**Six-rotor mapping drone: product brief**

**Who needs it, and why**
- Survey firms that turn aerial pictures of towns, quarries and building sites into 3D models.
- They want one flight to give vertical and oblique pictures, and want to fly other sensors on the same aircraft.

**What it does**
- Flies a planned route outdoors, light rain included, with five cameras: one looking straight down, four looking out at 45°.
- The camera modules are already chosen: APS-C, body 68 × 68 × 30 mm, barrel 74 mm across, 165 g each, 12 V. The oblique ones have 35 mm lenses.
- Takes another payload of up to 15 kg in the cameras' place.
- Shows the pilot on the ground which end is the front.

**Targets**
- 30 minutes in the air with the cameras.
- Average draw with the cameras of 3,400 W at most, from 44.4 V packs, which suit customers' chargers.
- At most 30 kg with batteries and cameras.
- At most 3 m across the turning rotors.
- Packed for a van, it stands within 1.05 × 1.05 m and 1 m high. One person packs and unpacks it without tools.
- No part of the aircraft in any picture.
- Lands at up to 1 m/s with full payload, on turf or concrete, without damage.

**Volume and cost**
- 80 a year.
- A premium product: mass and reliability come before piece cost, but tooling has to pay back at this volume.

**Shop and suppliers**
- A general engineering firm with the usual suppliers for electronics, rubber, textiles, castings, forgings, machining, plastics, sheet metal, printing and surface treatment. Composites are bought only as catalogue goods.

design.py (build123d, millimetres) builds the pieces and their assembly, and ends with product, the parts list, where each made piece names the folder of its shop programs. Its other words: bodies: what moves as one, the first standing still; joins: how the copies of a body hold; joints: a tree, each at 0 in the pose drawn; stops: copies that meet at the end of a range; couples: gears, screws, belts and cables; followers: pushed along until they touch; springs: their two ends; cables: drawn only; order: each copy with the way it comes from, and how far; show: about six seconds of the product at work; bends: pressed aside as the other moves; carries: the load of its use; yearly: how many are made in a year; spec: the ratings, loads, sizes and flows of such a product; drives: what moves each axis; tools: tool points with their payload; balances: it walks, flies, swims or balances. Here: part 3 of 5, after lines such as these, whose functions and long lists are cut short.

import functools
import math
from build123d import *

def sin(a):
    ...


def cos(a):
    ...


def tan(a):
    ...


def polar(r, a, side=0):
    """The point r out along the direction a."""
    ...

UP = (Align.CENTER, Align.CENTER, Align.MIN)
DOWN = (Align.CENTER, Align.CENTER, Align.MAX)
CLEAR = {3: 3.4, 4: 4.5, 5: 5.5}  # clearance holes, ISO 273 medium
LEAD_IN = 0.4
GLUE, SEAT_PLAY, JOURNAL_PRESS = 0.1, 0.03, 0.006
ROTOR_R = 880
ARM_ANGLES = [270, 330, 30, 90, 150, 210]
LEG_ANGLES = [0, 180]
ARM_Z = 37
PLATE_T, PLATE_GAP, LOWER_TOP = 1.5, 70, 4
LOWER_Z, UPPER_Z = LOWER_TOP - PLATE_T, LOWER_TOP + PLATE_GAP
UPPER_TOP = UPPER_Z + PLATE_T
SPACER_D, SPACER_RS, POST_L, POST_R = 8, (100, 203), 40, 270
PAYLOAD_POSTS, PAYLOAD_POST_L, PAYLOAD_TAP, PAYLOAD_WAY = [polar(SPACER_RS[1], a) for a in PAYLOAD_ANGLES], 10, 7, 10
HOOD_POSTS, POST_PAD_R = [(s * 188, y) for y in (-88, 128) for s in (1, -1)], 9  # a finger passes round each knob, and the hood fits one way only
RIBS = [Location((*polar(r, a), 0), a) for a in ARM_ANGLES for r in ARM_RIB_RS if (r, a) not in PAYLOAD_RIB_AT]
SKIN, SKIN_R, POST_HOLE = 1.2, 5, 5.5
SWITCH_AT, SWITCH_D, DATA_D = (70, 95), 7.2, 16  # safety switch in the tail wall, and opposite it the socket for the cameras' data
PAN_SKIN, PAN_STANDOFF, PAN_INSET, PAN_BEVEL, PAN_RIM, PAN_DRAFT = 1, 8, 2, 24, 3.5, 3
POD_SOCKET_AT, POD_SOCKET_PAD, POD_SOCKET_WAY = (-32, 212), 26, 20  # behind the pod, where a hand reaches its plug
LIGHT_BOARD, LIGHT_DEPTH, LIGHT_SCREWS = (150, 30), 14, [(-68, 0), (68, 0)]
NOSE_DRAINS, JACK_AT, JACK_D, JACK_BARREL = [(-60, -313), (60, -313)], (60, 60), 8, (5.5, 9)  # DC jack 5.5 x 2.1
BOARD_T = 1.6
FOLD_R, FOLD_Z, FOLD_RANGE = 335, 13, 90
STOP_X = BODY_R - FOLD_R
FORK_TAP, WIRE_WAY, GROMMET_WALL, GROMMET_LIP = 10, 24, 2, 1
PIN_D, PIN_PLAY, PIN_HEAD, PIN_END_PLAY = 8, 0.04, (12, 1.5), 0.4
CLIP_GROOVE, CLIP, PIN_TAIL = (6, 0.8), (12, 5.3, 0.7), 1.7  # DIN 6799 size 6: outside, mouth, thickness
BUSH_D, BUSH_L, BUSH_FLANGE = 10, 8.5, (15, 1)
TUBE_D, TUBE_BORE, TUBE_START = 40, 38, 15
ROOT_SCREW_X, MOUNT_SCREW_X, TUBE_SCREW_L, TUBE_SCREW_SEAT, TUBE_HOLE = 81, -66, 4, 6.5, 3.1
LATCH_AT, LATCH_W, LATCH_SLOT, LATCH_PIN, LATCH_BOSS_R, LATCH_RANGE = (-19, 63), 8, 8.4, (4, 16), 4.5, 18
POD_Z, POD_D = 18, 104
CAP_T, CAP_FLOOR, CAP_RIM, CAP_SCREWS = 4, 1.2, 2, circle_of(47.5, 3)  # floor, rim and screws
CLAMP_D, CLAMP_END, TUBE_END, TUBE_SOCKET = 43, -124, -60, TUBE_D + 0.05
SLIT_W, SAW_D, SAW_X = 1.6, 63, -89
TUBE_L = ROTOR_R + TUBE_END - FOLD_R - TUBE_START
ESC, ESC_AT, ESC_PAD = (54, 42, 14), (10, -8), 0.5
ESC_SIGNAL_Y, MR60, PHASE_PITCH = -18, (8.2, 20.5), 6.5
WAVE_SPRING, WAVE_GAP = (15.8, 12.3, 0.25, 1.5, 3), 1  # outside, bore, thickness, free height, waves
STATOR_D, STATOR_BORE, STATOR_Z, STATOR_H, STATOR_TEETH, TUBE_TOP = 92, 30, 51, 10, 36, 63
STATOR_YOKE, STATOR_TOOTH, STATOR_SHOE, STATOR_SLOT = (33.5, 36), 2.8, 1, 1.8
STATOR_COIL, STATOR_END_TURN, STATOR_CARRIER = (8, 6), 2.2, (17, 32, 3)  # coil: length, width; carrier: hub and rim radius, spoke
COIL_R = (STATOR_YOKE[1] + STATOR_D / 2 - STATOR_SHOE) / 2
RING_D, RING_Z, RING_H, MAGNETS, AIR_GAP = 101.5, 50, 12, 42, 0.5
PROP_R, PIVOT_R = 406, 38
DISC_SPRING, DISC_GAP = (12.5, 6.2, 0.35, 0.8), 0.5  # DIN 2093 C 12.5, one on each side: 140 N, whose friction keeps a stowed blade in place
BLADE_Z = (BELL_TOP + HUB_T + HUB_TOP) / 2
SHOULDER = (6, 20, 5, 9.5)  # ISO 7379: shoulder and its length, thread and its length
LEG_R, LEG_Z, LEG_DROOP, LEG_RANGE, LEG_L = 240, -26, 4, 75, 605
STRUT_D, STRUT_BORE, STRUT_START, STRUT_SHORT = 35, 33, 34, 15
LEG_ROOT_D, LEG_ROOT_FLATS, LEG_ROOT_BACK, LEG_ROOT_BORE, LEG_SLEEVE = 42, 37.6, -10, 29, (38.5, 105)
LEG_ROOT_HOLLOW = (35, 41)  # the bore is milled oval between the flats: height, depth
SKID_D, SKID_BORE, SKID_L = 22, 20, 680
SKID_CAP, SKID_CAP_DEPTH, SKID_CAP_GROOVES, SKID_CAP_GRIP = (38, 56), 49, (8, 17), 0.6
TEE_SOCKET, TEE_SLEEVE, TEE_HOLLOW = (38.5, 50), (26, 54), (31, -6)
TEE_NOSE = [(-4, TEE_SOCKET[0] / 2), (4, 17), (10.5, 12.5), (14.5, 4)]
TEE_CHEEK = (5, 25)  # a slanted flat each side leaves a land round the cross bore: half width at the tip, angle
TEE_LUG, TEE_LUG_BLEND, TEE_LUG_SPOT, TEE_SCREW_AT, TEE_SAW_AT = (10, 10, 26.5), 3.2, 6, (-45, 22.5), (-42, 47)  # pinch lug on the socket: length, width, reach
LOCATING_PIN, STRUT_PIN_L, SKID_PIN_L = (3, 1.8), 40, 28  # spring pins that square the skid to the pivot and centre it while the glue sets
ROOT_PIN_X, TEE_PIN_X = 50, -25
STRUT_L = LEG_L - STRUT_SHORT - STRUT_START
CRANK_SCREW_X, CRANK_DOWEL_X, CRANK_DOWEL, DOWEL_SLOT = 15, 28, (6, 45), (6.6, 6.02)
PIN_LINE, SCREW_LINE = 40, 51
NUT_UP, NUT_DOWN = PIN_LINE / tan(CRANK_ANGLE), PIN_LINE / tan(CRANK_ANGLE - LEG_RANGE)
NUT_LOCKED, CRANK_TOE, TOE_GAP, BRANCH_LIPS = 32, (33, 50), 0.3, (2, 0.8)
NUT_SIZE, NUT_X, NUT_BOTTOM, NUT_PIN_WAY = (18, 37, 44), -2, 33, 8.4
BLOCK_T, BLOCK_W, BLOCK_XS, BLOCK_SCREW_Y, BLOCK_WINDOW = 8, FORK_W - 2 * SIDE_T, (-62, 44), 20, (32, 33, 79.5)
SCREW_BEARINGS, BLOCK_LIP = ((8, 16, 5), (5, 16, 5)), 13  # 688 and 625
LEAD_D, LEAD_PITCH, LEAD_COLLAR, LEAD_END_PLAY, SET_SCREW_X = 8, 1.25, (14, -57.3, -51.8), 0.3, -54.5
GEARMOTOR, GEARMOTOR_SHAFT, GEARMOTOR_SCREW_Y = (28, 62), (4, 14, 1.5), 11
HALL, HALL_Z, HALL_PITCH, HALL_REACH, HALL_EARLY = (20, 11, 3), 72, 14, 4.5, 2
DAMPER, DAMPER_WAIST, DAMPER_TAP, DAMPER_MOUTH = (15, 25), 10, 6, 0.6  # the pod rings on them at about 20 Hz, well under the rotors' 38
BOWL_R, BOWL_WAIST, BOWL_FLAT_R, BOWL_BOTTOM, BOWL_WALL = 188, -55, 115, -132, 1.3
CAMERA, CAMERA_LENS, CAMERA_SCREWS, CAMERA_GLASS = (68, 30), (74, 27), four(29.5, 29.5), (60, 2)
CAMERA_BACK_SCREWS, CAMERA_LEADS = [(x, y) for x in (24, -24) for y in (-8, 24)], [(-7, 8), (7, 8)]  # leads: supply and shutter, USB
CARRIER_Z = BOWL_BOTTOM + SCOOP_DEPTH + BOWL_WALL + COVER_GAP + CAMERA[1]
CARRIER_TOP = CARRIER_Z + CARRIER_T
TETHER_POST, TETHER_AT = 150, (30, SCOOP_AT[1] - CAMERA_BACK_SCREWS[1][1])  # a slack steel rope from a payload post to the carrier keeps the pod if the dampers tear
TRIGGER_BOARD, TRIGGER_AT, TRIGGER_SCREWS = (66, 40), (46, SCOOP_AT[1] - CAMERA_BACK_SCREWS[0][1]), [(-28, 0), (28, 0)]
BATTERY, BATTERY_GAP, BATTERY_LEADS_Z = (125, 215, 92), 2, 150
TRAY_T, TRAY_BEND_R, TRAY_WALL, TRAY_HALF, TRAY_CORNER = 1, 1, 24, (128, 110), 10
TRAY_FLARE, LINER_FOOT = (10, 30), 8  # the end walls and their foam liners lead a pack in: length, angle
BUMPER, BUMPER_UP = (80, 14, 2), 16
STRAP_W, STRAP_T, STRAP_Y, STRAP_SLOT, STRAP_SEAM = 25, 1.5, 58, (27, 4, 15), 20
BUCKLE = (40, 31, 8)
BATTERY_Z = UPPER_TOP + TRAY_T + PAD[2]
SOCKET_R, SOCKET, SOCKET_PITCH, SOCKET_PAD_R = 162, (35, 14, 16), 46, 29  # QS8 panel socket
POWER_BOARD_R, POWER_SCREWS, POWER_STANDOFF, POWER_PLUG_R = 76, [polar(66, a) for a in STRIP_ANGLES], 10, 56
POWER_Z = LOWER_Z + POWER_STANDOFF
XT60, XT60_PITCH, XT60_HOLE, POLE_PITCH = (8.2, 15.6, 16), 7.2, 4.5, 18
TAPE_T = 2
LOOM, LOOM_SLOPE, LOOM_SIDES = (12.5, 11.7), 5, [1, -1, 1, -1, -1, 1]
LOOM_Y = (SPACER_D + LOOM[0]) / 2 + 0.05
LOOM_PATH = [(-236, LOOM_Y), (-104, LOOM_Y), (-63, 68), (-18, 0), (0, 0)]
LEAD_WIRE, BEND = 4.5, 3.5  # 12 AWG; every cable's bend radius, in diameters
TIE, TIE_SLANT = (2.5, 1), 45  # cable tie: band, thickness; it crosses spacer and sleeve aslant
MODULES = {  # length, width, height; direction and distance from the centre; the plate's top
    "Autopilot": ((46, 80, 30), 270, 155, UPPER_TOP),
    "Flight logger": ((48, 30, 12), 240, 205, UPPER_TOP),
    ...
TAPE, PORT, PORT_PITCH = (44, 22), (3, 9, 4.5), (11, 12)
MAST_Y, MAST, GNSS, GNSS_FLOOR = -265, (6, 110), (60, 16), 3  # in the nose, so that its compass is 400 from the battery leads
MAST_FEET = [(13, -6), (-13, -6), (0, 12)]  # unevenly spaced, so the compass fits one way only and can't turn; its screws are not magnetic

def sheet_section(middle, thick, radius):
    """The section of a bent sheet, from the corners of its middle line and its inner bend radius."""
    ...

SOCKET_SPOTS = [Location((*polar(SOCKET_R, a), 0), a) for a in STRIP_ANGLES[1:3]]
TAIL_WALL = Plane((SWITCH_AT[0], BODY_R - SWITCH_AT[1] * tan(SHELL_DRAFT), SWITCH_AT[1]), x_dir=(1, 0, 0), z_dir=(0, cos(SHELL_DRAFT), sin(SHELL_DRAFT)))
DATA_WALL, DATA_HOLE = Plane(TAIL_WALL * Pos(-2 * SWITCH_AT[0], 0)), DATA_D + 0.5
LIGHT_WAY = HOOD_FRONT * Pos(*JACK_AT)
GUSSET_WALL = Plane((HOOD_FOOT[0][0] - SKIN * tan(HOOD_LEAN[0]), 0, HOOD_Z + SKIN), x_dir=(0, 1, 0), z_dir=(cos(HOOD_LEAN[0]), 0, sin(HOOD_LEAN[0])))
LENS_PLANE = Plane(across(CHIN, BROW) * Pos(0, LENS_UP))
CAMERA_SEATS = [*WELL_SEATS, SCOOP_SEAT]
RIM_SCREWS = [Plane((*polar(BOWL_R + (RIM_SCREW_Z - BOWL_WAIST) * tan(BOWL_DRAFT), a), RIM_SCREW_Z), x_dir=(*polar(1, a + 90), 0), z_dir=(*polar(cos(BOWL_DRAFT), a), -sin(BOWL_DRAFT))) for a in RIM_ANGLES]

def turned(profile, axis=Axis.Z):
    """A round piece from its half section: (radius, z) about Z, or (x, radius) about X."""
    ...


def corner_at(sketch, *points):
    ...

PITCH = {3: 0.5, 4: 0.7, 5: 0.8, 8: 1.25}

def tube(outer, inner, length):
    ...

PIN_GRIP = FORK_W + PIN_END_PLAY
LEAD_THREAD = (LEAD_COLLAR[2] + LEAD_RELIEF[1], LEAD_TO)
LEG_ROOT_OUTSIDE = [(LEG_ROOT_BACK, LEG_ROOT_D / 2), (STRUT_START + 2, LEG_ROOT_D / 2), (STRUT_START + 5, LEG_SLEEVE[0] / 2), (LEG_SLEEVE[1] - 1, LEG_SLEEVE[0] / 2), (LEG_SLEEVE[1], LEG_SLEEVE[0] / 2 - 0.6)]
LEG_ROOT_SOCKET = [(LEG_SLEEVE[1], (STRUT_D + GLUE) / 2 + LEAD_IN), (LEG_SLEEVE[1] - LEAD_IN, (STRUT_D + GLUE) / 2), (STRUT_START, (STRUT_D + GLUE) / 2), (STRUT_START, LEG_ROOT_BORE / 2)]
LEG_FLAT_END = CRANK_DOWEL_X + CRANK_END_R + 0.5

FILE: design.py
LEG_ROOT_HOLES = {0: BUSH_D, CRANK_SCREW_X: 4, CRANK_DOWEL_X: CRANK_DOWEL[0], ROOT_PIN_X: LOCATING_PIN[0]}


def leg_root_hollow():
    with BuildSketch(Plane.YZ.offset(LEG_ROOT_BACK)) as hollow:
        SlotOverall(LEG_ROOT_HOLLOW[0], LEG_ROOT_BORE, rotation=90)
    return hollow.sketch


def make_leg_root():
    with BuildPart() as root:
        add(turned([*LEG_ROOT_OUTSIDE, *LEG_ROOT_SOCKET, (LEG_ROOT_BACK, LEG_ROOT_BORE / 2)], Axis.X))
        extrude(leg_root_hollow(), LEG_ROOT_HOLLOW[1], mode=Mode.SUBTRACT)
        with Locations([(LEG_SLEEVE[1] / 2, s * (LEG_ROOT_FLATS / 2 + 5), 0) for s in (1, -1)]):
            with Locations((LEG_FLAT_END - LEG_SLEEVE[1], 0, 0)):
                Box(LEG_SLEEVE[1], 10, LEG_ROOT_D, mode=Mode.SUBTRACT)
        for x, d in LEG_ROOT_HOLES.items():
            with Locations(Plane.XZ * Pos(x, 0)):
                Cylinder(d / 2, LEG_ROOT_D, mode=Mode.SUBTRACT)
    return root.part


TEE_INSIDE = [(-TEE_SOCKET[1], (STRUT_D + GLUE) / 2 + LEAD_IN), (LEAD_IN - TEE_SOCKET[1], (STRUT_D + GLUE) / 2), (-STRUT_SHORT, (STRUT_D + GLUE) / 2), (-STRUT_SHORT, TEE_HOLLOW[0] / 2)]


def tee_lug_section():
    _, width, reach = TEE_LUG
    with BuildSketch() as section:
        Rectangle(width, reach, align=(Align.CENTER, Align.MIN))
        Circle(reach, mode=Mode.INTERSECT)
        Circle(TEE_SOCKET[0] / 2)
        foot = math.sqrt(TEE_SOCKET[0] ** 2 - width**2) / 2
        fillet(corner_at(section, (width / 2, foot), (-width / 2, foot)), TEE_LUG_BLEND)
    return section.sketch


TEE_CHEEKS = [Plane((TEE_NOSE[-1][0], s * TEE_CHEEK[0], 0), z_dir=(sin(TEE_CHEEK[1]), s * cos(TEE_CHEEK[1]), 0)) for s in (1, -1)]


def make_skid_tee():
    """The skid's sleeve runs through it along y; the strut comes from -x, and the lug's screw draws the socket's mouth shut on it."""
    hollow, floor = TEE_HOLLOW
    mouth = -TEE_SOCKET[1]
    with BuildPart() as tee:
        add(turned([(mouth, 0), (mouth, TEE_SOCKET[0] / 2), *TEE_NOSE, (TEE_NOSE[-1][0], 0)], Axis.X))
        for cheek in TEE_CHEEKS:
            split(bisect_by=cheek, keep=Keep.BOTTOM)
        extrude(Plane.YZ.offset(mouth) * tee_lug_section(), TEE_LUG[0])
        add(turned([(mouth, 0), *TEE_INSIDE, (floor, hollow / 2), (floor, 0)], Axis.X), mode=Mode.SUBTRACT)
        with BuildSketch(Plane.XZ):
            SlotCenterPoint((mouth, TEE_SAW_AT[1]), TEE_SAW_AT, SAW_D)
        extrude(amount=SLIT_W / 2, both=True, mode=Mode.SUBTRACT)
        with Locations(Location((TEE_SCREW_AT[0], 0, TEE_SCREW_AT[1]), (-90, 0, 0))):
            Cylinder(CLEAR[3] / 2, TEE_LUG[1], align=UP, mode=Mode.SUBTRACT)
            Cylinder(3 / 2, TEE_LUG[1], align=DOWN, mode=Mode.SUBTRACT)
            with Locations((0, 0, TEE_LUG[1] / 2)):
                Cylinder(TEE_LUG_SPOT / 2, TEE_LUG[1], align=UP, mode=Mode.SUBTRACT)
        with Locations(Plane.XZ):
            Cylinder((TEE_SLEEVE[0] + GLUE) / 2, TEE_SLEEVE[1], mode=Mode.SUBTRACT)
        with Locations(Plane.XZ * Pos(TEE_PIN_X, 0), Plane.YZ.location):
            Cylinder(LOCATING_PIN[0] / 2, TEE_SLEEVE[1], mode=Mode.SUBTRACT)
    return tee.part


SLEEVE_OUTSIDE = [(TEE_SLEEVE[0] / 2 - 0.8, TEE_SLEEVE[1] / 2), (TEE_SLEEVE[0] / 2, TEE_SLEEVE[1] / 2 - 3)]  # of one end
SLEEVE_INSIDE = [((SKID_D + GLUE) / 2 + LEAD_IN, TEE_SLEEVE[1] / 2), ((SKID_D + GLUE) / 2, TEE_SLEEVE[1] / 2 - LEAD_IN)]


def make_skid_sleeve():
    end = [*SLEEVE_OUTSIDE[::-1], *SLEEVE_INSIDE]
    with BuildPart() as sleeve:
        add(turned([*end, *[(r, -z) for r, z in end[::-1]]]))
        with Locations(Plane.YZ):
            Cylinder(LOCATING_PIN[0] / 2, TEE_SLEEVE[1], mode=Mode.SUBTRACT)
    return sleeve.part


def make_skid_cap():
    """Its mouth is at z = 0."""
    radius, length = SKID_CAP[0] / 2, SKID_CAP[1]
    with BuildPart() as cap:
        with BuildSketch(Plane.XZ) as half:
            Rectangle(radius, length, align=(Align.MIN, Align.MIN))
            fillet(corner_at(half, (radius, length)), 10)
            fillet(corner_at(half, (radius, 0)), 2)
            Rectangle((SKID_D - SKID_CAP_GRIP) / 2, SKID_CAP_DEPTH, align=(Align.MIN, Align.MIN), mode=Mode.SUBTRACT)
            with Locations([(radius + 0.5, z) for z in SKID_CAP_GROOVES]):
                Circle(2, mode=Mode.SUBTRACT)
        revolve(axis=Axis.Z)
    return cap.part


# ================================================================ Bought parts
HEADS = {"ISO4762": {3: (5.5, 3, 2.5), 4: (7, 4, 3)}, "ISO7380": {3: (5.7, 1.65, 2), 4: (7.6, 2.2, 2.5), 5: (9.5, 2.75, 3)}, "ISO10642": {3: (6.72, 1.86, 2), 4: (8.96, 2.48, 2.5)}}


def with_socket(profile, top, key, depth):
    with BuildPart() as screw:
        add(turned(profile))
        with BuildSketch(Plane.XY.offset(top)):
            RegularPolygon(key / 2, 6, major_radius=False)
        extrude(amount=-depth, mode=Mode.SUBTRACT)
    return screw.part


@functools.cache
def make_screw(standard, d, length):
    across_head, high, key = HEADS[standard][d]
    r = across_head / 2
    head = {"ISO4762": [(d / 2, 0), (r, 0), (r, high), (0, high)], "ISO10642": [(d / 2, -high), (r, 0), (0, 0)],
            "ISO7380": [(d / 2, 0), (r, 0), (r, 0.15 * high), (0.8 * r, 0.65 * high), (0.45 * r, high), (0, high)]}[standard]
    return with_socket([(0, -length), (d / 2, -length), *head], head[-1][1], key, 0.55 * high)


def make_tapping_screw(length=9.5):
    return turned([(0, -length), (0.3, -length), (1.45, 2.3 - length), (1.45, 0), (2.75, 0), (2.75, 1.4), (1.8, 2.4), (0, 2.4)])


def make_set_screw():
    return with_socket([(0, -5), (1.15, -5), (1.5, -4.6), (1.5, 0), (0, 0)], 0, 1.5, 2)


def make_shoulder_screw():
    d, length, thread, run = SHOULDER
    return with_socket([(0, -length - run), (thread / 2, -length - run), (thread / 2, -length), (d / 2, -length), (d / 2, 0), (5, 0), (5, 4.5), (0, 4.5)], 4.5, 3, 2.5)


THUMB_SCREW_L = 16


def make_thumb_screw():
    return turned([(0, -THUMB_SCREW_L), (2, -THUMB_SCREW_L), (2, 0), (4, 0), (4, 6), (7.5, 6), (8, 6.5), (8, 9), (7.5, 9.5), (0, 9.5)])


def make_lock_nut(d):
    flats, steel, high = {4: (7, 3.2, 5), 5: (8, 4.7, 6.2)}[d]
    with BuildPart() as nut:
        with BuildSketch():
            RegularPolygon(flats / 2, 6, major_radius=False)
        extrude(amount=steel)
        Cylinder(0.46 * flats, high, align=UP)
        Cylinder(d / 2, high, align=UP, mode=Mode.SUBTRACT)
    return nut.part


def make_e_clip():
    with BuildPart() as clip:
        with BuildSketch():
            Circle(CLIP[0] / 2)
            Circle(CLIP_GROOVE[0] / 2, mode=Mode.SUBTRACT)
            Rectangle(*CLIP[:2], align=(Align.MIN, Align.CENTER), mode=Mode.SUBTRACT)
        extrude(amount=CLIP[2])
    return clip.part


def make_disc_spring():
    """At its free height; its rim stands on z = 0."""
    outside, bore, thick, high = DISC_SPRING
    return turned([(outside / 2, 0), (outside / 2, thick), (bore / 2, high), (bore / 2, high - thick)])


def make_wave_spring():
    """At its free height, about z = 0."""
    outside, bore, thick, high, waves = WAVE_SPRING
    rims = [Edge.make_spline([(*polar(d / 2, a), ((high - thick) * cos(waves * a) - thick) / 2) for a in range(0, 360, 15)], periodic=True) for d in (outside, bore)]
    with BuildPart() as spring:
        add(Solid.extrude(Face.make_surface_from_curves(*rims), (0, 0, thick)))
    return spring.part


def make_bush():
    return turned([(PIN_D / 2, -BUSH_L), (BUSH_D / 2, -BUSH_L), (BUSH_D / 2, 0), (BUSH_FLANGE[0] / 2, 0), (BUSH_FLANGE[0] / 2, BUSH_FLANGE[1]), (PIN_D / 2, BUSH_FLANGE[1])])


def make_rod(d, length):
    return turned([(0, 0), (d / 2, 0), (d / 2, length), (0, length)])


def make_bearing_ring(size, outer):
    bore, outside, width = size
    race = bore + 0.32 * (outside - bore)
    return tube(outside, race + 0.1, width) if outer else tube(race, bore, width)


STANDOFF_TAP, POST_STUD = 11, 8


def make_standoff(d, length, hexagon=False, stud=0, deep=STANDOFF_TAP, size=4):
    """Tapped at the top; at the bottom tapped too, or with a stud."""
    with BuildPart() as standoff:
        with BuildSketch():
            RegularPolygon(d / 2, 6, major_radius=False) if hexagon else Circle(d / 2)
        extrude(amount=length)
        with Locations((0, 0, length)):
            Cylinder(size / 2, deep, align=DOWN, mode=Mode.SUBTRACT)
        Cylinder(size / 2, stud, align=DOWN) if stud else Cylinder(size / 2, deep, align=UP, mode=Mode.SUBTRACT)
    return standoff.part


def make_insert():
    return turned([(1.5, 0), (1.5, -6), (2, -6), (2, 0)])


def make_damper():
    radius, high = DAMPER[0] / 2, DAMPER[1]
    end = [(0, DAMPER_TAP), (2, DAMPER_TAP), (2, DAMPER_MOUTH), (2 + DAMPER_MOUTH, 0), (radius, 0), (radius, 3), (DAMPER_WAIST / 2, high / 2 - 3)]
    return turned([*end, *[(r, high - z) for r, z in end[::-1]]])


def make_grommet(hole, panel):
    """The panel lies between z = 0 and its thickness."""
    bore, groove, lip = hole / 2 - GROMMET_WALL, hole / 2, hole / 2 + GROMMET_LIP
    return turned([(bore, -GROMMET_LIP), (lip, -GROMMET_LIP), (lip, 0), (groove, 0), (groove, panel), (lip, panel), (lip, panel + GROMMET_LIP), (bore, panel + GROMMET_LIP)])

def make_cable_tie():
    """Drawn tight round the spacer, at the origin, and the sleeve, toward +y."""
    band, thick = TIE
    spacer, sleeve = (d / 2 / cos(slant) + band / 2 * tan(slant) for d, slant in ((SPACER_D, TIE_SLANT), (LOOM[0], TIE_SLANT - LOOM_SLOPE)))
    with BuildSketch() as inside:
        Polygon((-spacer, -SPACER_D / 2), (spacer, -SPACER_D / 2), (sleeve, LOOM_Y), (sleeve, LOOM_Y + LOOM[0] / 2), (-sleeve, LOOM_Y + LOOM[0] / 2), (-sleeve, LOOM_Y), align=None)
        fillet(inside.vertices(), SPACER_D / 2)
    with BuildPart() as tie:
        with BuildSketch():
            offset(inside.sketch, thick)
            add(inside.sketch, mode=Mode.SUBTRACT)
        extrude(amount=band / 2, both=True)
    return tie.part


def make_loom_sleeve():
    with BuildPart() as sleeve:
        with BuildLine():
            FilletPolyline(*LOOM_PATH, radius=BEND * LEAD_WIRE)
        with BuildSketch(Plane.YZ):
            Circle(LOOM[0] / 2)
            Circle(LOOM[1] / 2, mode=Mode.SUBTRACT)
        sweep()
    return sleeve.part


JACK_BACK, JACK_FRONT, JACK_PLUG = -13, 2, (10, 26)


def make_jack():
    """Its flange bears at z = 0; the plug comes from +z."""
    bore, floor = JACK_BARREL[0] / 2, JACK_FRONT - JACK_BARREL[1]
    return turned([(0, JACK_BACK), (3.25, JACK_BACK), (3.25, -8), (JACK_D / 2, -8), (JACK_D / 2, 0), (5, 0), (5, JACK_FRONT), (bore, JACK_FRONT), (bore, floor), (0, floor)])


def make_jack_plug():
    bore, grip = JACK_BARREL[0] / 2, JACK_PLUG[0] / 2
    return turned([(0, -JACK_BARREL[1]), (bore, -JACK_BARREL[1]), (bore, 0), (grip, 0), (grip, JACK_PLUG[1] - 8), (3, JACK_PLUG[1]), (0, JACK_PLUG[1])])


def drilled_tube(outer, inner, length, d, through, near=()):
    """A carbon or FR4 tube, drilled in one jig: along y through both walls, and along x through one."""
    with BuildPart() as piece:
        add(tube(outer, inner, length))
        for z in through:
            with Locations(Plane.XZ * Pos(0, z)):
                Cylinder(d / 2, 2 * outer, mode=Mode.SUBTRACT)
        for z in near:
            with Locations(Plane.YZ * Pos(0, z)):
                Cylinder(d / 2, outer, align=UP, mode=Mode.SUBTRACT)
    return piece.part


def make_arm_tube():
    return drilled_tube(TUBE_D, TUBE_BORE, TUBE_L, TUBE_HOLE, [ROOT_SCREW_X - TUBE_START], [TUBE_L + MOUNT_SCREW_X - TUBE_END])


def make_leg_strut():
    return drilled_tube(STRUT_D, STRUT_BORE, STRUT_L, LOCATING_PIN[0], [ROOT_PIN_X - STRUT_START, LEG_L + TEE_PIN_X - STRUT_START])


def make_skid_tube():
    return drilled_tube(SKID_D, SKID_BORE, SKID_L, LOCATING_PIN[0], [SKID_L / 2])


def make_stator():
    """A wound lamination stack on a spoked aluminium carrier: 17 cm3 of steel, 17 of coils at 55% copper and 8 of carrier, 245 g with its leads."""
    hub, rim, spoke = STATOR_CARRIER
    with BuildPart() as stator:
        with BuildSketch(Plane.XY.offset(STATOR_Z)):
            Circle(STATOR_D / 2)
            Circle(STATOR_D / 2 - STATOR_SHOE, mode=Mode.SUBTRACT)
            with PolarLocations(STATOR_D / 2, STATOR_TEETH, 180 / STATOR_TEETH):
                Rectangle(4 * STATOR_SHOE, STATOR_SLOT, mode=Mode.SUBTRACT)
            with PolarLocations(STATOR_YOKE[0], STATOR_TEETH):
                Rectangle((STATOR_D - STATOR_SHOE) / 2 - STATOR_YOKE[0], STATOR_TOOTH, align=(Align.MIN, Align.CENTER))
            Circle(STATOR_YOKE[1])
            Circle(rim, mode=Mode.SUBTRACT)
            with PolarLocations(0, 6):
                Rectangle(STATOR_YOKE[0], spoke, align=(Align.MIN, Align.CENTER))
            Circle(hub)
            Circle(STATOR_BORE / 2, mode=Mode.SUBTRACT)
        extrude(amount=STATOR_H)
        with Locations((0, 0, STATOR_Z + STATOR_H / 2)):
            with PolarLocations(COIL_R, STATOR_TEETH):
                Box(*STATOR_COIL, STATOR_H + 2 * STATOR_END_TURN)
    return stator.part


def make_magnet_ring():
    back = RING_D / 2 - 1.5
    with BuildPart() as ring:
        with BuildSketch(Plane.XY.offset(RING_Z)):
            Circle(RING_D / 2)
            Circle(back, mode=Mode.SUBTRACT)
            with PolarLocations(STATOR_D / 2 + AIR_GAP, MAGNETS):
                Rectangle(back - STATOR_D / 2, 5.6, align=(Align.MIN, Align.CENTER))
        extrude(amount=RING_H)
    return ring.part


def make_case(length, width, high, corner=3):
    """A potted or cased unit that stands on z = 0."""
    with BuildPart() as case:
        with BuildSketch():
            RectangleRounded(length, width, corner)
        extrude(amount=high)
    return case.part


def make_module(name):
    """A cased unit with a row of sockets in each end."""
    length, width, high = MODULES[name][0]
    rows = high // PORT_PITCH[1]
    with BuildPart() as module:
        add(make_case(length, width, high))
        chamfer(module.edges().group_by(Axis.Z)[-1], 1)
        with Locations([Location((0, 0, high / 2 + (k - (rows - 1) / 2) * PORT_PITCH[1]), (0, 0, 90 * (width > length))) for k in range(rows)]):
            with GridLocations(max(length, width), PORT_PITCH[0], 2, int(min(length, width) // 14)):
                Box(2 * PORT[0], *PORT[1:], mode=Mode.SUBTRACT)
    return module.part


def make_gnss():
    radius, high = GNSS[0] / 2, GNSS[1]
    with BuildPart() as receiver:
        add(turned([(0, 0), (radius, 0), (radius, high - 5), (radius - 5, high), (0, high)]))
        with Locations([(x, y, high) for x, y in MAST_FEET]):
            CounterBoreHole(3.2 / 2, 6.5 / 2, high - GNSS_FLOOR)
    return receiver.part


def make_battery():
    """The main leads leave its back, and the gauge's socket is in its front."""
    with BuildPart() as pack:
        Box(*BATTERY, align=UP)
        fillet(pack.edges().filter_by(Axis.Y), 4)
        with Locations((0, -BATTERY[1] / 2, BATTERY_LEADS_Z - BATTERY_Z)):
            Box(PORT[1], 2 * PORT[0], PORT[2], mode=Mode.SUBTRACT)
    return pack.part


def make_strap():
    """Half a strap: its loop is sewn through the tray's slot, and it stays there; the buckle joins two of them on top of the packs."""
    inner, top, outer = BATTERY[0] + BATTERY_GAP / 2, BATTERY_Z + BATTERY[2], TRAY_HALF[0] + TRAY_T
    bight = UPPER_TOP + STRAP_SLOT[2] + STRAP_SLOT[1] / 2
    with BuildPart() as strap:
        with BuildSketch(Plane.XZ):
            Polygon((BUCKLE[0] / 8, top), (inner, top), (inner, bight - STRAP_T), (outer + STRAP_T, bight - STRAP_T), (outer + STRAP_T, bight + STRAP_SEAM), (inner + STRAP_T, bight + 1.5 * STRAP_SEAM),
                    (inner + STRAP_T, top + STRAP_T), (BUCKLE[0] / 8, top + STRAP_T), align=None)
            Polygon((inner + STRAP_T, bight), (outer, bight), (outer, bight + STRAP_SEAM / 2), (inner + STRAP_T, bight + STRAP_SEAM), align=None, mode=Mode.SUBTRACT)
        extrude(amount=STRAP_W / 2, both=True)
    return strap.part


def make_liner():
    """It lies on the tray's end wall and follows its flare."""
    (length, _, thick), (flare, angle) = BUMPER, TRAY_FLARE
    y, z = TRAY_HALF[1] - thick / 2, TRAY_WALL + (TRAY_T + thick) / 2 * tan(angle / 2)
    with BuildPart() as liner:
        with BuildSketch(Plane.YZ):
            add(sheet_section([(y, LINER_FOOT), (y, z), (y + flare * sin(angle), z + flare * cos(angle))], thick, TRAY_BEND_R + TRAY_T))
        extrude(amount=length / 2, both=True)
    return liner.part


def make_buckle():
    with BuildPart() as buckle:
        add(make_case(*BUCKLE))
        chamfer(buckle.edges().group_by(Axis.Z)[-1], 2)
        Box(BUCKLE[0], STRAP_W + 1, STRAP_T, align=UP, mode=Mode.SUBTRACT)
    return buckle.part


def keyed(length, width):
    """The outline of a power plug: two corners are cut off, so it goes in one way only."""
    with BuildSketch() as outline:
        Rectangle(length, width)
        chamfer(outline.vertices().group_by(Axis.X)[-1], width / 4)
    return outline.sketch


def make_socket(length, width, high, flange=0):
    with BuildPart() as socket:
        extrude(keyed(length, width), high)
        if flange:
            with Locations((0, 0, high - 5)):
                Box(flange + 8, width + 3, 5, align=DOWN)
                with GridLocations(flange, 0, 2, 1):
                    Cylinder(3 / 2, 5, align=DOWN, mode=Mode.SUBTRACT)
        extrude(Pos(0, 0, high) * keyed(length - 2, width - 2), -PLUG_DEPTH, mode=Mode.SUBTRACT)
    return socket.part


PLUG_DEPTH, PLUG_GRIP = 7, 10


def make_plug(length, width):
    with BuildPart() as plug:
        extrude(keyed(length, width), PLUG_GRIP)
        extrude(keyed(length - 2, width - 2), -PLUG_DEPTH)
    return plug.part


ESC_Z = CAP_FLOOR + ESC_PAD + ESC[2] / 2
ESC_SUPPLY = Location(Plane((ESC_AT[0] - ESC[0] / 2, 0, ESC_Z), x_dir=(0, 1, 0), z_dir=(-1, 0, 0)))
ESC_SIGNAL = Pos(0, ESC_SIGNAL_Y, 0) * ESC_SUPPLY
ESC_PHASES = Location(Plane((0, ESC_AT[1] + ESC[1] / 2, ESC_Z), x_dir=(1, 0, 0), z_dir=(0, 1, 0)))


def make_speed_controller():
    """Its supply and throttle sockets face the arm, and the motor's socket faces sideways."""
    with BuildPart() as controller:
        with Locations((*ESC_AT, CAP_FLOOR + ESC_PAD)):
            add(make_case(*ESC))
        for seat, (width, length, *_) in ((ESC_SUPPLY, XT60), (ESC_PHASES, MR60)):
            extrude(seat * keyed(length - 2, width - 2), -PLUG_DEPTH, mode=Mode.SUBTRACT)
        with Locations(ESC_SIGNAL):
            Box(*PORT[1:], PORT[0], align=DOWN, mode=Mode.SUBTRACT)
    return controller.part


def make_camera():
    """z is its line of sight, from the face of its body; face and back each have four threads."""
    side, deep = CAMERA
    lens, reach = CAMERA_LENS[0] / 2, CAMERA_LENS[1]
    glass = CAMERA_GLASS[0] / 2
    with BuildPart() as camera:
        with BuildSketch():
            RectangleRounded(side, side, 4)
        extrude(amount=-deep)
        add(turned([(0, -6), (lens, -6), (lens, reach - 12), (lens - 1, reach - 12), (lens - 1, reach - 9), (lens, reach - 9), (lens, reach - 1), (lens - 1, reach),
                    (glass + 3, reach), (glass, reach - 3), (glass, GLASS_Z), (glass - 4, GLASS_Z), (11, 8), (0, 10)]))
        with Locations(CAMERA_SCREWS):
            Cylinder(3 / 2, CAMERA_TAP, align=DOWN, mode=Mode.SUBTRACT)
        with Locations([(x, y, -deep) for x, y in CAMERA_BACK_SCREWS]):
            Cylinder(3 / 2, CAMERA_TAP, align=UP, mode=Mode.SUBTRACT)
    return camera.part


GLASS_Z = CAMERA_LENS[1] - 4 - CAMERA_GLASS[1]
CAMERA_TAP, GEARMOTOR_TAP = 7, 7.5


def make_gearmotor():
    """Its shaft points along +z from the face at z = 0."""
    radius, length, shaft = GEARMOTOR[0] / 2, GEARMOTOR[1], GEARMOTOR_SHAFT[0] / 2 + 0.05
    with BuildPart() as motor:
        add(turned([(0, -length), (radius - 3, -length), (radius - 3, 6 - length), (radius - 0.5, 6 - length), (radius - 0.5, -22), (radius, -22), (radius, 0),
                    (BLOCK_LIP / 2 - 0.05, 0), (BLOCK_LIP / 2 - 0.05, 2), (shaft, 2), (shaft, -8), (0, -8)]))
        with GridLocations(2 * GEARMOTOR_SCREW_Y, 0, 2, 1):
            Cylinder(3 / 2, GEARMOTOR_TAP, align=DOWN, mode=Mode.SUBTRACT)
    return motor.part


def make_gearmotor_shaft():
    d, length, flat = GEARMOTOR_SHAFT
    with BuildPart() as shaft:
        add(turned([(0, -8), (d / 2, -8), (d / 2, length), (0, length)]))
        with Locations((0, flat, 4)):
            Box(d, d, length, align=(Align.CENTER, Align.MIN, Align.MIN), mode=Mode.SUBTRACT)
    return shaft.part


def make_limit_switch():
    with BuildPart() as switch:
        add(make_case(*HALL, 1))
        with GridLocations(HALL_PITCH, 0, 2, 1):
            Cylinder(3.2 / 2, HALL[2], align=UP, mode=Mode.SUBTRACT)
    return switch.part


def make_safety_switch():
    return turned([(0, -16), (2.5, -16), (2.5, -8), (3.5, -8), (3.5, 0), (5.5, 0), (5.5, 1.5), (3, 1.5), (3, 4), (0, 4)])


DATA_BACK = -16


def make_data_socket():
    r = DATA_D / 2
    return turned([(0, DATA_BACK), (r - 2, DATA_BACK), (r - 2, -8), (r, -8), (r, 0), (r + 2, 0), (r + 2, 2), (r + 1, 2), (r + 1, 7), (0, 8)])


POD_MOUTH, POD_PLUG = 9, (18, 14, 12, 24)  # the socket's mouth before its panel; the plug's body across and high, its boot across and long


def make_pod_socket():
    r = DATA_D / 2
    return turned([(0, DATA_BACK), (r - 2, DATA_BACK), (r - 2, -8), (r, -8), (r, 0), (r + 2, 0), (r + 2, 2), (r, 2), (r, POD_MOUTH), (r - 2, POD_MOUTH), (r - 2, POD_MOUTH - PLUG_DEPTH), (0, POD_MOUTH - PLUG_DEPTH)])


def make_pod_plug():
    """An angled plug; its leads leave along +x."""
    across, high, boot, reach = POD_PLUG
    with BuildPart() as plug:
        Cylinder(DATA_D / 2 - 2, PLUG_DEPTH, align=DOWN)
        Cylinder(across / 2, high, align=UP)
        with Locations(Plane.YZ * Pos(0, high / 2)):
            Cylinder(boot / 2, reach, align=UP)
    return plug.part


TETHER_EYE = (9, 0.8, 3.2, 14)  # ring and its thickness, barrel and its reach


def make_tether_eye():
    """Lies on z = 0; the rope leaves along +x."""
    ring, thick, barrel, reach = TETHER_EYE
    with BuildPart() as eye:
        with BuildSketch():
            Circle(ring / 2)
            Rectangle(reach / 2, barrel - 1, align=(Align.MIN, Align.CENTER))
            Circle(4.3 / 2, mode=Mode.SUBTRACT)
        extrude(amount=thick)
        with Locations(Plane.YZ.offset(reach) * Pos(0, barrel / 2)):
            Cylinder(barrel / 2, reach - ring / 2 - 1, align=DOWN)
    return eye.part


def make_thin_nut(d, flats, high):
    with BuildPart() as nut:
        with BuildSketch():
            RegularPolygon(flats / 2, 6, major_radius=False)
            Circle(d / 2, mode=Mode.SUBTRACT)
        extrude(amount=high)
    return nut.part


# ================================================================ Where things stand
BODY = Pos(0, 0, -BOWL_BOTTOM)
FLIP, ALONG_X, TO_LEFT, TO_RIGHT = Rot(180, 0, 0), Rot(0, 90, 0), Rot(-90, 0, 0), Rot(90, 0, 0)
RADIALS = [BODY * Rot(0, 0, a) for a in ARM_ANGLES]
ARMS = [r * Pos(FOLD_R, 0, 0) for r in RADIALS]
LATCHES = [arm * Pos(LATCH_AT[0], 0, LATCH_AT[1]) for arm in ARMS]
PODS = [r * Pos(ROTOR_R, 0, POD_Z) for r in RADIALS]
PROPS = [pod * Rot(0, 0, 90) for pod in PODS]
BLADES = [prop * Rot(0, 0, a) * Pos(PIVOT_R, 0, BLADE_Z) for prop in PROPS for a in (0, 180)]
CLOCKWISE = [k % 2 == 0 for k in range(len(ARM_ANGLES))]  # neighbours turn opposite ways, so that their torques cancel
RETRACTS = [BODY * Rot(0, 0, a) * Pos(LEG_R, 0, LEG_Z) for a in LEG_ANGLES]
LEGS = [r * Rot(0, LEG_DROOP, 0) for r in RETRACTS]
NUTS = [r * Pos(NUT_UP, 0, 0) for r in RETRACTS]
LEADS = [r * Pos(0, 0, SCREW_LINE) for r in RETRACTS]
GEARMOTORS = [lead * Location(Plane.YZ.offset(BLOCK_XS[0] - BLOCK_T / 2)) for lead in LEADS]
PINS = [f * Pos(0, PIN_GRIP / 2, z) * TO_RIGHT for frames, z in ((ARMS, FOLD_Z), (RETRACTS, 0), (NUTS, PIN_LINE)) for f in frames]
CAMERAS = [BODY * seat for seat in CAMERA_SEATS]
TRIGGER = BODY * Pos(*TRIGGER_AT, CARRIER_Z + PAN_STANDOFF)
LIGHT = BODY * LENS_PLANE.location * Pos(0, 0, -LIGHT_DEPTH - BOARD_T)
ARM_SOCKETS = [r * Pos(POWER_PLUG_R, 0, POWER_Z + BOARD_T) * Rot(0, 0, 90) for r in RADIALS]
BATTERY_SOCKETS = [BODY * spot * Pos(0, 0, UPPER_Z + 5 - SOCKET[2]) for spot in SOCKET_SPOTS]
BATTERY_XS = [s * (BATTERY[0] + BATTERY_GAP) / 2 for s in (1, -1)]
BATTERIES = [BODY * Pos(x, 0, BATTERY_Z) for x in BATTERY_XS]
BUMPERS = [Rot(0, 0, a) * Pos(0, TRAY_HALF[0], 0) * TO_RIGHT for a in (90, 270)]
MODULE_SEATS = {name: BODY * Rot(0, 0, a) * Pos(r, 0, z) for name, (_, a, r, z) in MODULES.items()}
SWITCH, DATA = BODY * TAIL_WALL.location, BODY * DATA_WALL.location
TETHERS = [BODY * Pos(*polar(SPACER_RS[1], TETHER_POST), LOWER_Z - PAYLOAD_POST_L) * Rot(0, 0, TETHER_POST + 180) * FLIP, BODY * Pos(*TETHER_AT, CARRIER_TOP) * Rot(0, 0, 180)]
POD_SOCKET = BODY * Pos(*POD_SOCKET_AT, LOWER_Z) * Rot(0, 0, 270) * FLIP
GUSSETS = [BODY * Pos(0, y, 0) * Rot(0, 0, 180 * (x < 0)) * GUSSET_WALL.location for x, y in HOOD_POSTS]
LOOM_END = Pos(FOLD_R + STOP_X + GROMMET_LIP, 0, ARM_Z) * Rot(0, LOOM_SLOPE, 0)
LOOMS = [r * LOOM_END * (Rot() if s > 0 else FLIP) for r, s in zip(RADIALS, LOOM_SIDES)]
TIES = [radial * Pos(r, 0, ARM_Z + (LOOM_END.position.X - r) * tan(LOOM_SLOPE)) * Rot(0, -TIE_SLANT, 0) * (Rot() if s > 0 else FLIP) for radial, s in zip(RADIALS, LOOM_SIDES) for r in SPACER_RS]
JACK = BODY * LIGHT_WAY * Pos(0, 0, -SKIN) * FLIP
RIMS = [BODY * screw.location for screw in RIM_SCREWS]


def placed(piece, frames, *spots):
    """A copy at each spot of each frame."""
    return [frame * spot * piece for frame in frames for spot in spots or [Pos()]]


def spots(points, z, turn=Rot()):
    return [Pos(x, y, z) * turn for x, y in points]


def both_sides(x, y, z):
    """Two spots that face outward, to the left and to the right."""
    return [Pos(x, y, z) * TO_LEFT, Pos(x, -y, z) * TO_RIGHT]


def module(name):
    return MODULE_SEATS[name] * Pos(0, 0, TAPE_T) * make_module(name)


# ================================================================ The product
ARM_IDS, LEG_IDS = range(len(ARM_ANGLES)), range(len(LEG_ANGLES))


def of(name, k=0, each=1, after=0):
    """The copies of a piece that belong to unit k, where each unit has so many."""
    return [f"{name}-{after + k * each + i + 1}" for i in range(each)]


def one(name, k=0, after=0):
    return f"{name}-{after + k + 1}"


def point(frame, x=0, y=0, z=0):
    return [round(v, 3) for v in (frame * Pos(x, y, z)).position]


def way(frame, x=0, y=0, z=0):
    return [round(v, 5) for v in (frame * Pos(x, y, z)).position - frame.position]


def blades_of(k):
    return of("Propeller blade CW" if CLOCKWISE[k] else "Propeller blade CCW", k // 2, 2)


def made(folder, material, finish, **more):
    return {"folder": folder, "material": material, "finish": finish, **more}


def bought(name, finish=None, material=None, grams=None, **more):
    return {key: value for key, value in {"bought": name, "finish": finish, "material": material, "grams": grams, **more}.items() if value}


def thread(d, start, end, male=False, pitch=None):
    return {"male": male, "d": d, "pitch": pitch or PITCH[d], "from": list(start), "to": list(end)}


def tapped_ends(length, stud=0, deep=STANDOFF_TAP, mouth=0, size=4):
    return [thread(size, (0, 0, length - mouth), (0, 0, length - deep)), thread(size, (0, 0, 0), (0, 0, -stud), True) if stud else thread(size, (0, 0, mouth), (0, 0, deep))]


AL, HARD_AL, SHEET_AL, STAINLESS = "aluminium 6061-T6", "aluminium 7075-T6", "aluminium 5052-H32", "stainless steel 303"
TEMPERED = "stainless steel 420"  # bar bought quenched and tempered, 1.4021 QT800, yield 600
BLACK, GUNMETAL, CARBON, DARK_STEEL = "#1c1c1e paint", "#58595c anodised aluminium", "#303033 plastic", "blackened steel"
BLACK_AL, BLACK_PLASTIC, POD_BLACK = "#262628 anodised aluminium", "#222224 plastic", "#29292b paint"
MOTOR = "frameless outrunner motor 9210, wound stator and magnet ring, 100 rpm/V, 48 V 55 A, 2.8 N m, sensorless"
BLADE = "folding propeller blade 32 x 11 inch, carbon laminate on a foam core, one of a matched and balanced pair"
RETRACT_MOTOR = "DC motor with planetary gearbox, 28 mm, 12 V 1 A, 600 rpm, 0.08 N m, with Hall encoder and suppression capacitors"
CAMERA_THREADS = [thread(3, (x, y, 0), (x, y, -CAMERA_TAP)) for x, y in CAMERA_SCREWS] + [thread(3, (x, y, -CAMERA[1]), (x, y, CAMERA_TAP - CAMERA[1])) for x, y in CAMERA_BACK_SCREWS]
# The screws marked so get medium thread lock; none goes on where it could touch ASA or acrylic.
SCREWS = {
    "ISO7380 M3x6": ["Pan screw", "Board screw", "Socket screw", "Collar screw", "Rim screw", "Switch screw", "Landing rib screw, thread lock"],
    "ISO7380 M3x8": ["Camera screw, thread lock", "Well screw", "Block screw, thread lock"],
    "ISO7380 M3x14": ["Gearmotor screw"], "ISO7380 M4x6": ["Tether post screw"], "ISO7380 M4x10": ["Tray screw", "Tether screw", "Side screw", "Fork screw, thread lock"],
    "ISO7380 M4x8": ["Spacer screw", "Shell screw", "Motor screw, thread lock"], "ISO7380 M5x10": ["Shaft screw, thread lock"], "ISO4762 M4x30": ["Damper screw, thread lock"],
    "ISO4762 M3x30": ["Hub screw"], "ISO4762 M3x4": ["Tube screw, thread lock"], "ISO4762 M3x10": ["Tee screw"], "ISO4762 M4x12": ["Clamp screw"], "ISO10642 M3x10": ["Cap screw"],
    "ISO10642 M4x8": ["Crank screw, thread lock"], "ISO4026 M3x5": ["Set screw"], "TAPPING 2.9x9.5": ["Light screw", "Magnet screw"], "TAPPING 2.9x6.5": ["Rib screw", "Lid screw"],
    "ISO10511 M4": ["Post nut", "Tether nut"], "ISO7040 M5": ["Blade pivot nut"], "DIN6799 6": ["Pin clip"],
    "ISO4035 M8x1": ["Light socket nut"]}

PIECES = {
    "Lower plate": made("lower_plate", HARD_AL, BLACK_AL),
    "Upper plate": made("upper_plate", HARD_AL, BLACK_AL),
    "Frame rib": made("frame_rib", SHEET_AL, BLACK_AL),
    "Landing rib": made("landing_rib", AL, BLACK_AL),
    "Body shell": made("body_shell", "ASA", BLACK),
    "Belly pan": made("belly_pan", "ASA", BLACK),
    "Hood": made("hood", "ASA", BLACK),
    "Hood gusset": made("hood_gusset", "ASA", BLACK_PLASTIC),
    "Hood gasket": made("hood_gasket", "foam", "black foam"),
    "Light housing": made("light_housing", "PA12", BLACK),
    "Light lens": made("light_lens", "acrylic", "#00e000 plastic"),
    "Light board": made("light_board", "FR4", "green plastic"),
    "Power board": made("power_board", "FR4", "green plastic"),
    "Trigger board": made("trigger_board", "FR4", "green plastic"),
    "Battery tray": made("battery_tray", SHEET_AL, BLACK_AL),
    "Pod plate": made("pod_plate", SHEET_AL, BLACK_AL),
    "Camera carrier": made("camera_carrier", SHEET_AL, BLACK_AL),
    "Camera bowl": made("camera_bowl", "ASA", POD_BLACK),
    "Camera well": made("camera_well", "ASA", POD_BLACK),
    "Pod collar": made("pod_collar", "PA12", POD_BLACK),
    "Arm fork": made("arm_fork", AL, BLACK_AL),
    "Fold brake": made("fold_brake", "rubber EPDM", "black rubber"),
    "Arm latch": made("arm_latch", HARD_AL, BLACK_AL),
    "Latch spring": made("latch_spring", "stainless steel 304", "stainless steel"),
    "Hinge pin": made("hinge_pin", TEMPERED, "stainless steel"),
    "Arm root": made("arm_root", AL, "#404043 anodised aluminium"),
    "Motor mount": made("motor_mount", AL, GUNMETAL),
    "Motor cap": made("motor_cap", AL, GUNMETAL),
    "Motor base": made("motor_base", AL, BLACK_AL),
    "Motor bell": made("motor_bell", AL, GUNMETAL),
    "Motor shaft": made("motor_shaft", STAINLESS, "stainless steel"),
    "Shaft spacer": made("shaft_spacer", AL, "aluminium"),
    "Propeller hub": made("propeller_hub", HARD_AL, BLACK_AL),
    "Hub plate": made("hub_plate", HARD_AL, BLACK_AL),
    "Retract block": made("retract_block", AL, BLACK_AL),
    "Retract side plate": made("retract_side", HARD_AL, "#404043 anodised aluminium"),
    "Lead screw": made("lead_screw", TEMPERED, "stainless steel", threads=[thread(LEAD_D, (LEAD_THREAD[0], 0, 0), (LEAD_THREAD[1], 0, 0), True)]),
    "Lead nut": made("lead_nut", "acetal (POM)", "white plastic", threads=[thread(LEAD_D, (NUT_X - NUT_SIZE[0] / 2, 0, SCREW_LINE), (NUT_X + NUT_SIZE[0] / 2, 0, SCREW_LINE))]),
    "Leg root": made("leg_root", AL, "#404043 anodised aluminium"),
    "Leg crank left": made("crank_left", HARD_AL, BLACK_AL),
    "Leg crank right": made("crank_right", HARD_AL, BLACK_AL),
    "Skid tee": made("skid_tee", AL, "#404043 anodised aluminium"),
    "Skid sleeve": made("skid_sleeve", AL, "#404043 anodised aluminium"),
    "Skid cap": made("skid_cap", "rubber EPDM", "black rubber"),
    **{name: bought(size, DARK_STEEL) for size, names in SCREWS.items() for name in names},
    "Latch pin": bought("slotted spring pin ISO 8752, 4 x 16, stainless", "stainless steel", "stainless steel 420"),
    "Strut pin": bought("slotted spring pin ISO 8752, 3 x 40, stainless", "stainless steel", "stainless steel 420"),
    "Skid pin": bought("slotted spring pin ISO 8752, 3 x 28, stainless", "stainless steel", "stainless steel 420"),
    "Crank dowel": bought("ISO2338 6x45"),
    "Block dowel": bought("ISO2338 4x10"),
    "Mast screw": bought("ISO7380 M3x8", "stainless steel", "stainless steel 316"),
    "Pivot washer": bought("support washer DIN 988, 5 x 10 x 1, hardened to 45 HRC", DARK_STEEL, "spring steel"),
    "Pod spacer": bought("aluminium spacer 8 x 4.2 x 22", BLACK_AL, AL),
    "Blade washer": bought("shim washer DIN 988, 6 x 12 x 1, stainless", "stainless steel", "stainless steel 304"),
    "Blade disc spring": bought("disc spring DIN 2093 C 12.5, stainless, 150 N", "stainless steel", "stainless steel 304", flexible=True),
    "Bearing wave spring": bought("wave spring washer 12.3 x 15.8 x 0.25, 1.5 high, stainless, 27 N at 1.0", "stainless steel", "stainless steel 304", flexible=True),
    "Short standoff": bought("STANDOFF M3x8"),
    "Tall standoff": bought("STANDOFF M3x10"),
    "Collar insert": bought("INSERT M3x6"),
    "Damper stud": bought("STUD M4x6"),
    "Payload post": bought("hexagon steel standoff 7 x 10, M4 with stud", DARK_STEEL, "free-cutting steel 11SMnPb30", threads=tapped_ends(PAYLOAD_POST_L, POST_STUD, PAYLOAD_TAP)),
    "Tether eye": bought("swaged stainless eye M4 of a wire rope lanyard 1.5", "stainless steel", "stainless steel 304"),
    "Nut magnet": bought("MAGNET 5x3", "nickel"),
    "Hood stop": bought("push-on nylon retaining spacer for M4, 8 x 4", BLACK_PLASTIC, "PA6"),
    "Arm grommet": bought("open rubber grommet for a hole of 24 in a wall of 4", "black rubber", "rubber EPDM"),
    "Pod grommet": bought("membrane grommet for a hole of 20 in a wall of 0.5, pierced for its leads", "black rubber", "rubber EPDM"),
    "Cable tie": bought("nylon cable tie 2.5 x 100", BLACK_PLASTIC, "PA6", flexible=True),
    "Loom sleeve": bought("braided polyester cable sleeve 12, cut hot", "black fabric", "fabric", 3, flexible=True),
    "Pod socket": bought("sealed push-pull panel socket M16, 14 poles, 12 V 3 A, shutter and USB", BLACK_PLASTIC, grams=9, threads=[thread(DATA_D, (0, 0, 0), (0, 0, -8), True, 1)]),
    "Pod plug": bought("sealed push-pull angled plug, 14 poles, 12 V 3 A, shutter and USB", BLACK_PLASTIC, grams=13),
    "Light socket": bought("locking DC panel jack 5.5 x 2.1, 12 V 3 A", "nickel", grams=4, threads=[thread(JACK_D, (0, 0, 0), (0, 0, -8), True, 1)]),
    "Light plug": bought("locking DC plug 5.5 x 2.1, 12 V 3 A", BLACK_PLASTIC, grams=5),
    **{f"Motor bearing {ring} ring": bought("BEARING 6901 2RS C3", "steel", "bearing steel 100Cr6") for ring in ("inner", "outer")},
    **{f"{place} bearing {ring} ring": bought(f"BEARING {size}") for place, size in (("Drive", 688), ("Tail", 625)) for ring in ("inner", "outer")},
    "Shaft washer": bought("large washer ISO 7093 for M5, A2", "stainless steel", "stainless steel 304"),
    "Blade pivot screw": bought("shoulder screw ISO 7379, 6 x 20, M5", DARK_STEEL, "alloy steel 42CrMo4", threads=[thread(5, (0, 0, -SHOULDER[1]), (0, 0, -SHOULDER[1] - SHOULDER[3]), True)]),
    "Hood thumb screw": bought("knurled thumb screw DIN 464, M4 x 16, aluminium", BLACK_AL, AL, threads=[thread(4, (0, 0, 0), (0, 0, -THUMB_SCREW_L), True)]),
    "Hinge bush": bought("flanged PTFE-lined bronze bush 8 x 10 x 9.5", "bronze", "phosphor bronze"),
    "Plate spacer": bought("round aluminium standoff 8 x 70, M4 at both ends", BLACK_AL, AL, threads=tapped_ends(PLATE_GAP)),
    "Receiver mast": bought("round aluminium standoff 6 x 110, M3 at both ends", BLACK_AL, AL, threads=tapped_ends(MAST[1], size=3)),
    "Deck post": bought("hexagon aluminium standoff 7 x 40, M4 with stud", BLACK_AL, AL, threads=tapped_ends(POST_L, POST_STUD)),
    "Pod damper": bought("waisted rubber mount 15 x 25, 40 Shore A, M4 at both ends", "black rubber", "rubber NR", 7, threads=tapped_ends(DAMPER[1], deep=DAMPER_TAP, mouth=DAMPER_MOUTH)),
    "Arm tube": bought(f"rolled FR4 tube 40 x 38, black, {TUBE_L} long, drilled", BLACK_PLASTIC, "FR4", 109),
    "Leg strut": bought(f"roll-wrapped carbon fibre tube 35 x 33, {STRUT_L} long, drilled", CARBON, "carbon fibre", 92),
    "Skid tube": bought(f"roll-wrapped carbon fibre tube 22 x 20, {SKID_L} long, drilled", CARBON, "carbon fibre", 70),
    "Propeller blade CW": bought(f"{BLADE}, clockwise", CARBON, "carbon fibre", 52),
    "Propeller blade CCW": bought(f"{BLADE}, counter-clockwise", CARBON, "carbon fibre", 52),
    "Motor stator": bought(MOTOR, "copper", "copper", 245),
    "Motor rotor": bought(MOTOR, "steel", "mild steel S235", 95),
    "Speed controller": bought("potted brushless speed controller, 12 cells, 80 A, with XT60, MR60 and PWM sockets", BLACK_PLASTIC, grams=65),
    "Thermal pad": bought("self-adhesive thermal pad 54 x 42 x 0.5", "#9db4cf plastic", grams=3),
    "Retract gearmotor": bought(RETRACT_MOTOR, "steel", grams=115, threads=[thread(3, (x, 0, 0), (x, 0, -GEARMOTOR_TAP)) for x in (GEARMOTOR_SCREW_Y, -GEARMOTOR_SCREW_Y)]),
    "Retract gearmotor shaft": bought(RETRACT_MOTOR, "steel", grams=3),
    "Limit switch": bought("flange-mount Hall-effect limit switch, 12 mT, 4 to 24 V 20 mA", BLACK_PLASTIC, grams=2),
    "Safety switch": bought("sealed push button M7, 5 V signal, safety switch of the autopilot", BLACK_PLASTIC, grams=4, threads=[thread(7, (0, 0, 0), (0, 0, -8), True, 0.75)]),
    "Switch nut": bought("panel nut M7 x 0.75", "nickel", "brass C360", threads=[thread(7, (0, 0, 0), (0, 0, 2), pitch=0.75)]),
    "Battery": bought("lithium polymer battery, 12 cells, 44.4 V 26 Ah, with protection, balancer, thermistor and a gauge on CAN", "#2b3a55 plastic", grams=5340),
    "Battery strap": bought("webbing strap 25 x 1.5, with a sewn loop", "#b02020 fabric", "fabric", 6),
    "Strap buckle": bought("cam buckle for webbing of 25", BLACK_PLASTIC, "acetal (POM)", 7),
    "Battery pad": bought("self-adhesive foam strip 22 x 6, 240 long", "black foam", "foam", 3),
    "Battery bumper": bought("self-adhesive foam strip 14 x 2, 80 long", "black foam", "foam", 1),
    "Battery liner": bought("self-adhesive foam strip 26 x 2, 80 long", "black foam", "foam", 1),
    "Battery socket": bought("panel socket QS8, 150 A", BLACK_PLASTIC, grams=26, threads=[thread(3, (x, 0, SOCKET[2] - 5), (x, 0, SOCKET[2] - 10)) for x in (SOCKET_PITCH / 2, -SOCKET_PITCH / 2)]),
    "Battery plug": bought("anti-spark plug QS8-S, 150 A", BLACK_PLASTIC, grams=22),
    "Arm socket": bought("board socket XT60, 60 A", "#e8b800 plastic", grams=4),
    "Arm plug": bought("plug XT60, 60 A", "#e8b800 plastic", grams=4),
    "Controller plug": bought("plug XT60, 60 A", "#e8b800 plastic", grams=4),
    "Motor plug": bought("three-pole plug MR60, 60 A", "#e8b800 plastic", grams=5),
    "Foam tape": bought("double-sided damping foam tape 44 x 22 x 2", "grey foam", "foam", 1),
    "Autopilot": bought("autopilot with inertial sensors, barometer, PWM outputs and two supply inputs, 5 V 2.5 W", "#d86a1c plastic", grams=75),
    "Flight logger": bought("flight data logger, 5 V 0.5 W", BLACK_PLASTIC, grams=18),
    "Leg controller": bought("two-channel DC motor driver for retracts, 12 V 3 A, with encoder and limit inputs", BLACK_PLASTIC, grams=20),
    "Telemetry radio": bought("telemetry radio 915 MHz with antenna, 5 V 2 W", BLACK_PLASTIC, grams=25),
    "Control receiver": bought("control receiver 2.4 GHz with antenna, 5 V 0.5 W", BLACK_PLASTIC, grams=15),
    "Regulator 12 V": bought("isolated DC-DC converter, 36 to 60 V in, 12 V 6 A, fused", "aluminium", grams=50),
    "Regulator 5 V": bought("DC-DC converter, 36 to 60 V in, 5 V 5 A, fused", "aluminium", grams=40),
    "Standby regulator": bought("DC-DC converter, 36 to 60 V in, 5 V 3 A, fused", "aluminium", grams=22),
    "Camera hub": bought("five-port USB 3 hub, 5 V 1 W from its host", BLACK_PLASTIC, grams=18),
    "Data socket": bought("sealed USB-C panel socket M16 with cap, 5 V signal", BLACK_PLASTIC, grams=9, threads=[thread(DATA_D, (0, 0, 0), (0, 0, -8), True, 1)]),
    "Data socket nut": bought("nylon panel nut M16 x 1", BLACK_PLASTIC, "PA6", threads=[thread(DATA_D, (0, 0, 0), (0, 0, 3), pitch=1)]),
    "Satellite receiver": bought("GNSS receiver with antenna and compass, 5 V 1 W", "white plastic", grams=45),
    "Oblique camera": bought("APS-C mapping camera module with 35 mm lens, card and USB port, 12 V 4 W", "#1a1a1c plastic", grams=165, threads=CAMERA_THREADS),
    "Downward camera": bought("APS-C mapping camera module with 25 mm lens, card and USB port, 12 V 4 W", "#1a1a1c plastic", grams=165, threads=CAMERA_THREADS),
    "Lens window": bought("coated glass window 60 x 2", "#14161c plastic", "glass", 14),
}


# ---- What moves as one
def arm_copies(k):
    single = ["Arm root", "Arm tube", "Motor mount", "Motor cap", "Thermal pad", "Speed controller", "Controller plug", "Motor plug", "Motor base", "Motor stator"]
    several = {"Hinge bush": 2, "Tube screw, thread lock": 3, "Clamp screw": 2, "Cap screw": 3, "Motor screw, thread lock": 4, "Motor bearing outer ring": 2}
    return [one(n, k) for n in single] + [c for n, each in several.items() for c in of(n, k, each)]


def rotor_copies(k):
    single = ["Motor bell", "Motor rotor", "Motor shaft", "Shaft spacer", "Bearing wave spring", "Shaft washer", "Shaft screw, thread lock", "Propeller hub", "Hub plate"]
    return [one(n, k) for n in single] + of("Motor bearing inner ring", k, 2) + of("Hub screw", k, 4) + of("Blade pivot screw", k, 2) + of("Blade pivot nut", k, 2) + of("Blade washer", k, 4) + of("Blade disc spring", k, 4) + of("Pivot washer", k, 2)


def leg_bushes(j):
    return of("Hinge bush", j, 2, 2 * len(ARM_IDS))

def leg_copies(j):
    single = ["Leg root", "Leg crank left", "Leg crank right", "Leg strut", "Skid tee", "Skid sleeve", "Skid tube", "Skid pin", "Crank dowel", "Tee screw"]
    return [one(n, j) for n in single] + [c for n in ("Crank screw, thread lock", "Strut pin", "Skid cap") for c in of(n, j, 2)] + leg_bushes(j)


def legs(share):
    """1 lowers and locks both legs; 0 raises them."""
    return {f"nut {j + 1}": share * (NUT_LOCKED - NUT_UP) for j in LEG_IDS}


def stowed(k):
    """Both blades swung back along their arm."""
    return {f"blade {k + 1}{which}": swing if CLOCKWISE[k] else -swing for which, swing in (("a", 90), ("b", -90))}


LEG_PINS, NUT_PINS = len(ARM_IDS), len(ARM_IDS) + len(LEG_IDS)  # the hinge pins before theirs
MODULE_PLATES = {UPPER_TOP: "Upper plate-1", LOWER_TOP: "Lower plate-1", CARRIER_TOP: "Camera carrier-1"}
BODIES, JOINTS, STOPS, SPRINGS, DRIVES, FOLLOWERS, COUPLES = {"frame": ["Lower plate-1"]}, [], [], [], [], [], []
JOINS = [
    *[[c, "Lower plate-1", "glue"] for c in of("Frame rib", 0, len(RIBS))],
    *[[one("Cable tie", i), other, "tie"] for i in range(len(TIES)) for other in (one("Plate spacer", i), one("Loom sleeve", i // 2))],
    *[[c, "Lower plate-1", "press"] for c in of("Short standoff", 0, 6) + of("Tall standoff", 0, 4) + of("Damper stud", 0, 4)],
    *[[c, "Camera carrier-1", "press"] for c in of("Short standoff", 0, 2, 6)],
    *[[c, "Pod collar-1", "press"] for c in of("Collar insert", 0, 8)],
    *[[window, camera, "glue"] for window, camera in zip(of("Lens window", 0, 5), of("Oblique camera", 0, 4) + of("Downward camera"))],
    *[[one("Foam tape", i), other, "glue"] for i, (name, spot) in enumerate(MODULES.items()) for other in (one(name), MODULE_PLATES[spot[3]])],
    *[[pad, "Battery tray-1", "glue"] for pad in of("Battery pad", 0, 2) + of("Battery bumper", 0, 2) + of("Battery liner", 0, 4)],
    *[[strap, "Battery tray-1", "tie"] for strap in of("Battery strap", 0, 4)],
    *[[strap, other, "tie"] for i, strap in enumerate(of("Battery strap", 0, 4)) for other in (one("Battery", i % 2), one("Strap buckle", i // 2))],
    *[[one("Battery plug", i), one("Battery socket", i), "press"] for i in range(2)],
    ["Pod plug-1", "Pod socket-1", "press"], *[[gusset, "Hood-1", "glue"] for gusset in of("Hood gusset", 0, len(HOOD_POSTS))],
    ["Hood gasket-1", "Hood-1", "glue"], *[[one("Hood stop", i), one("Hood thumb screw", i), "press"] for i in range(len(HOOD_POSTS))], ["Light plug-1", "Light socket-1", "press"],
    ["Light lens-1", "Light housing-1", "glue"], ["Light housing-1", "Hood-1", "glue"]]  # both with silicone, which seals and lets them grow
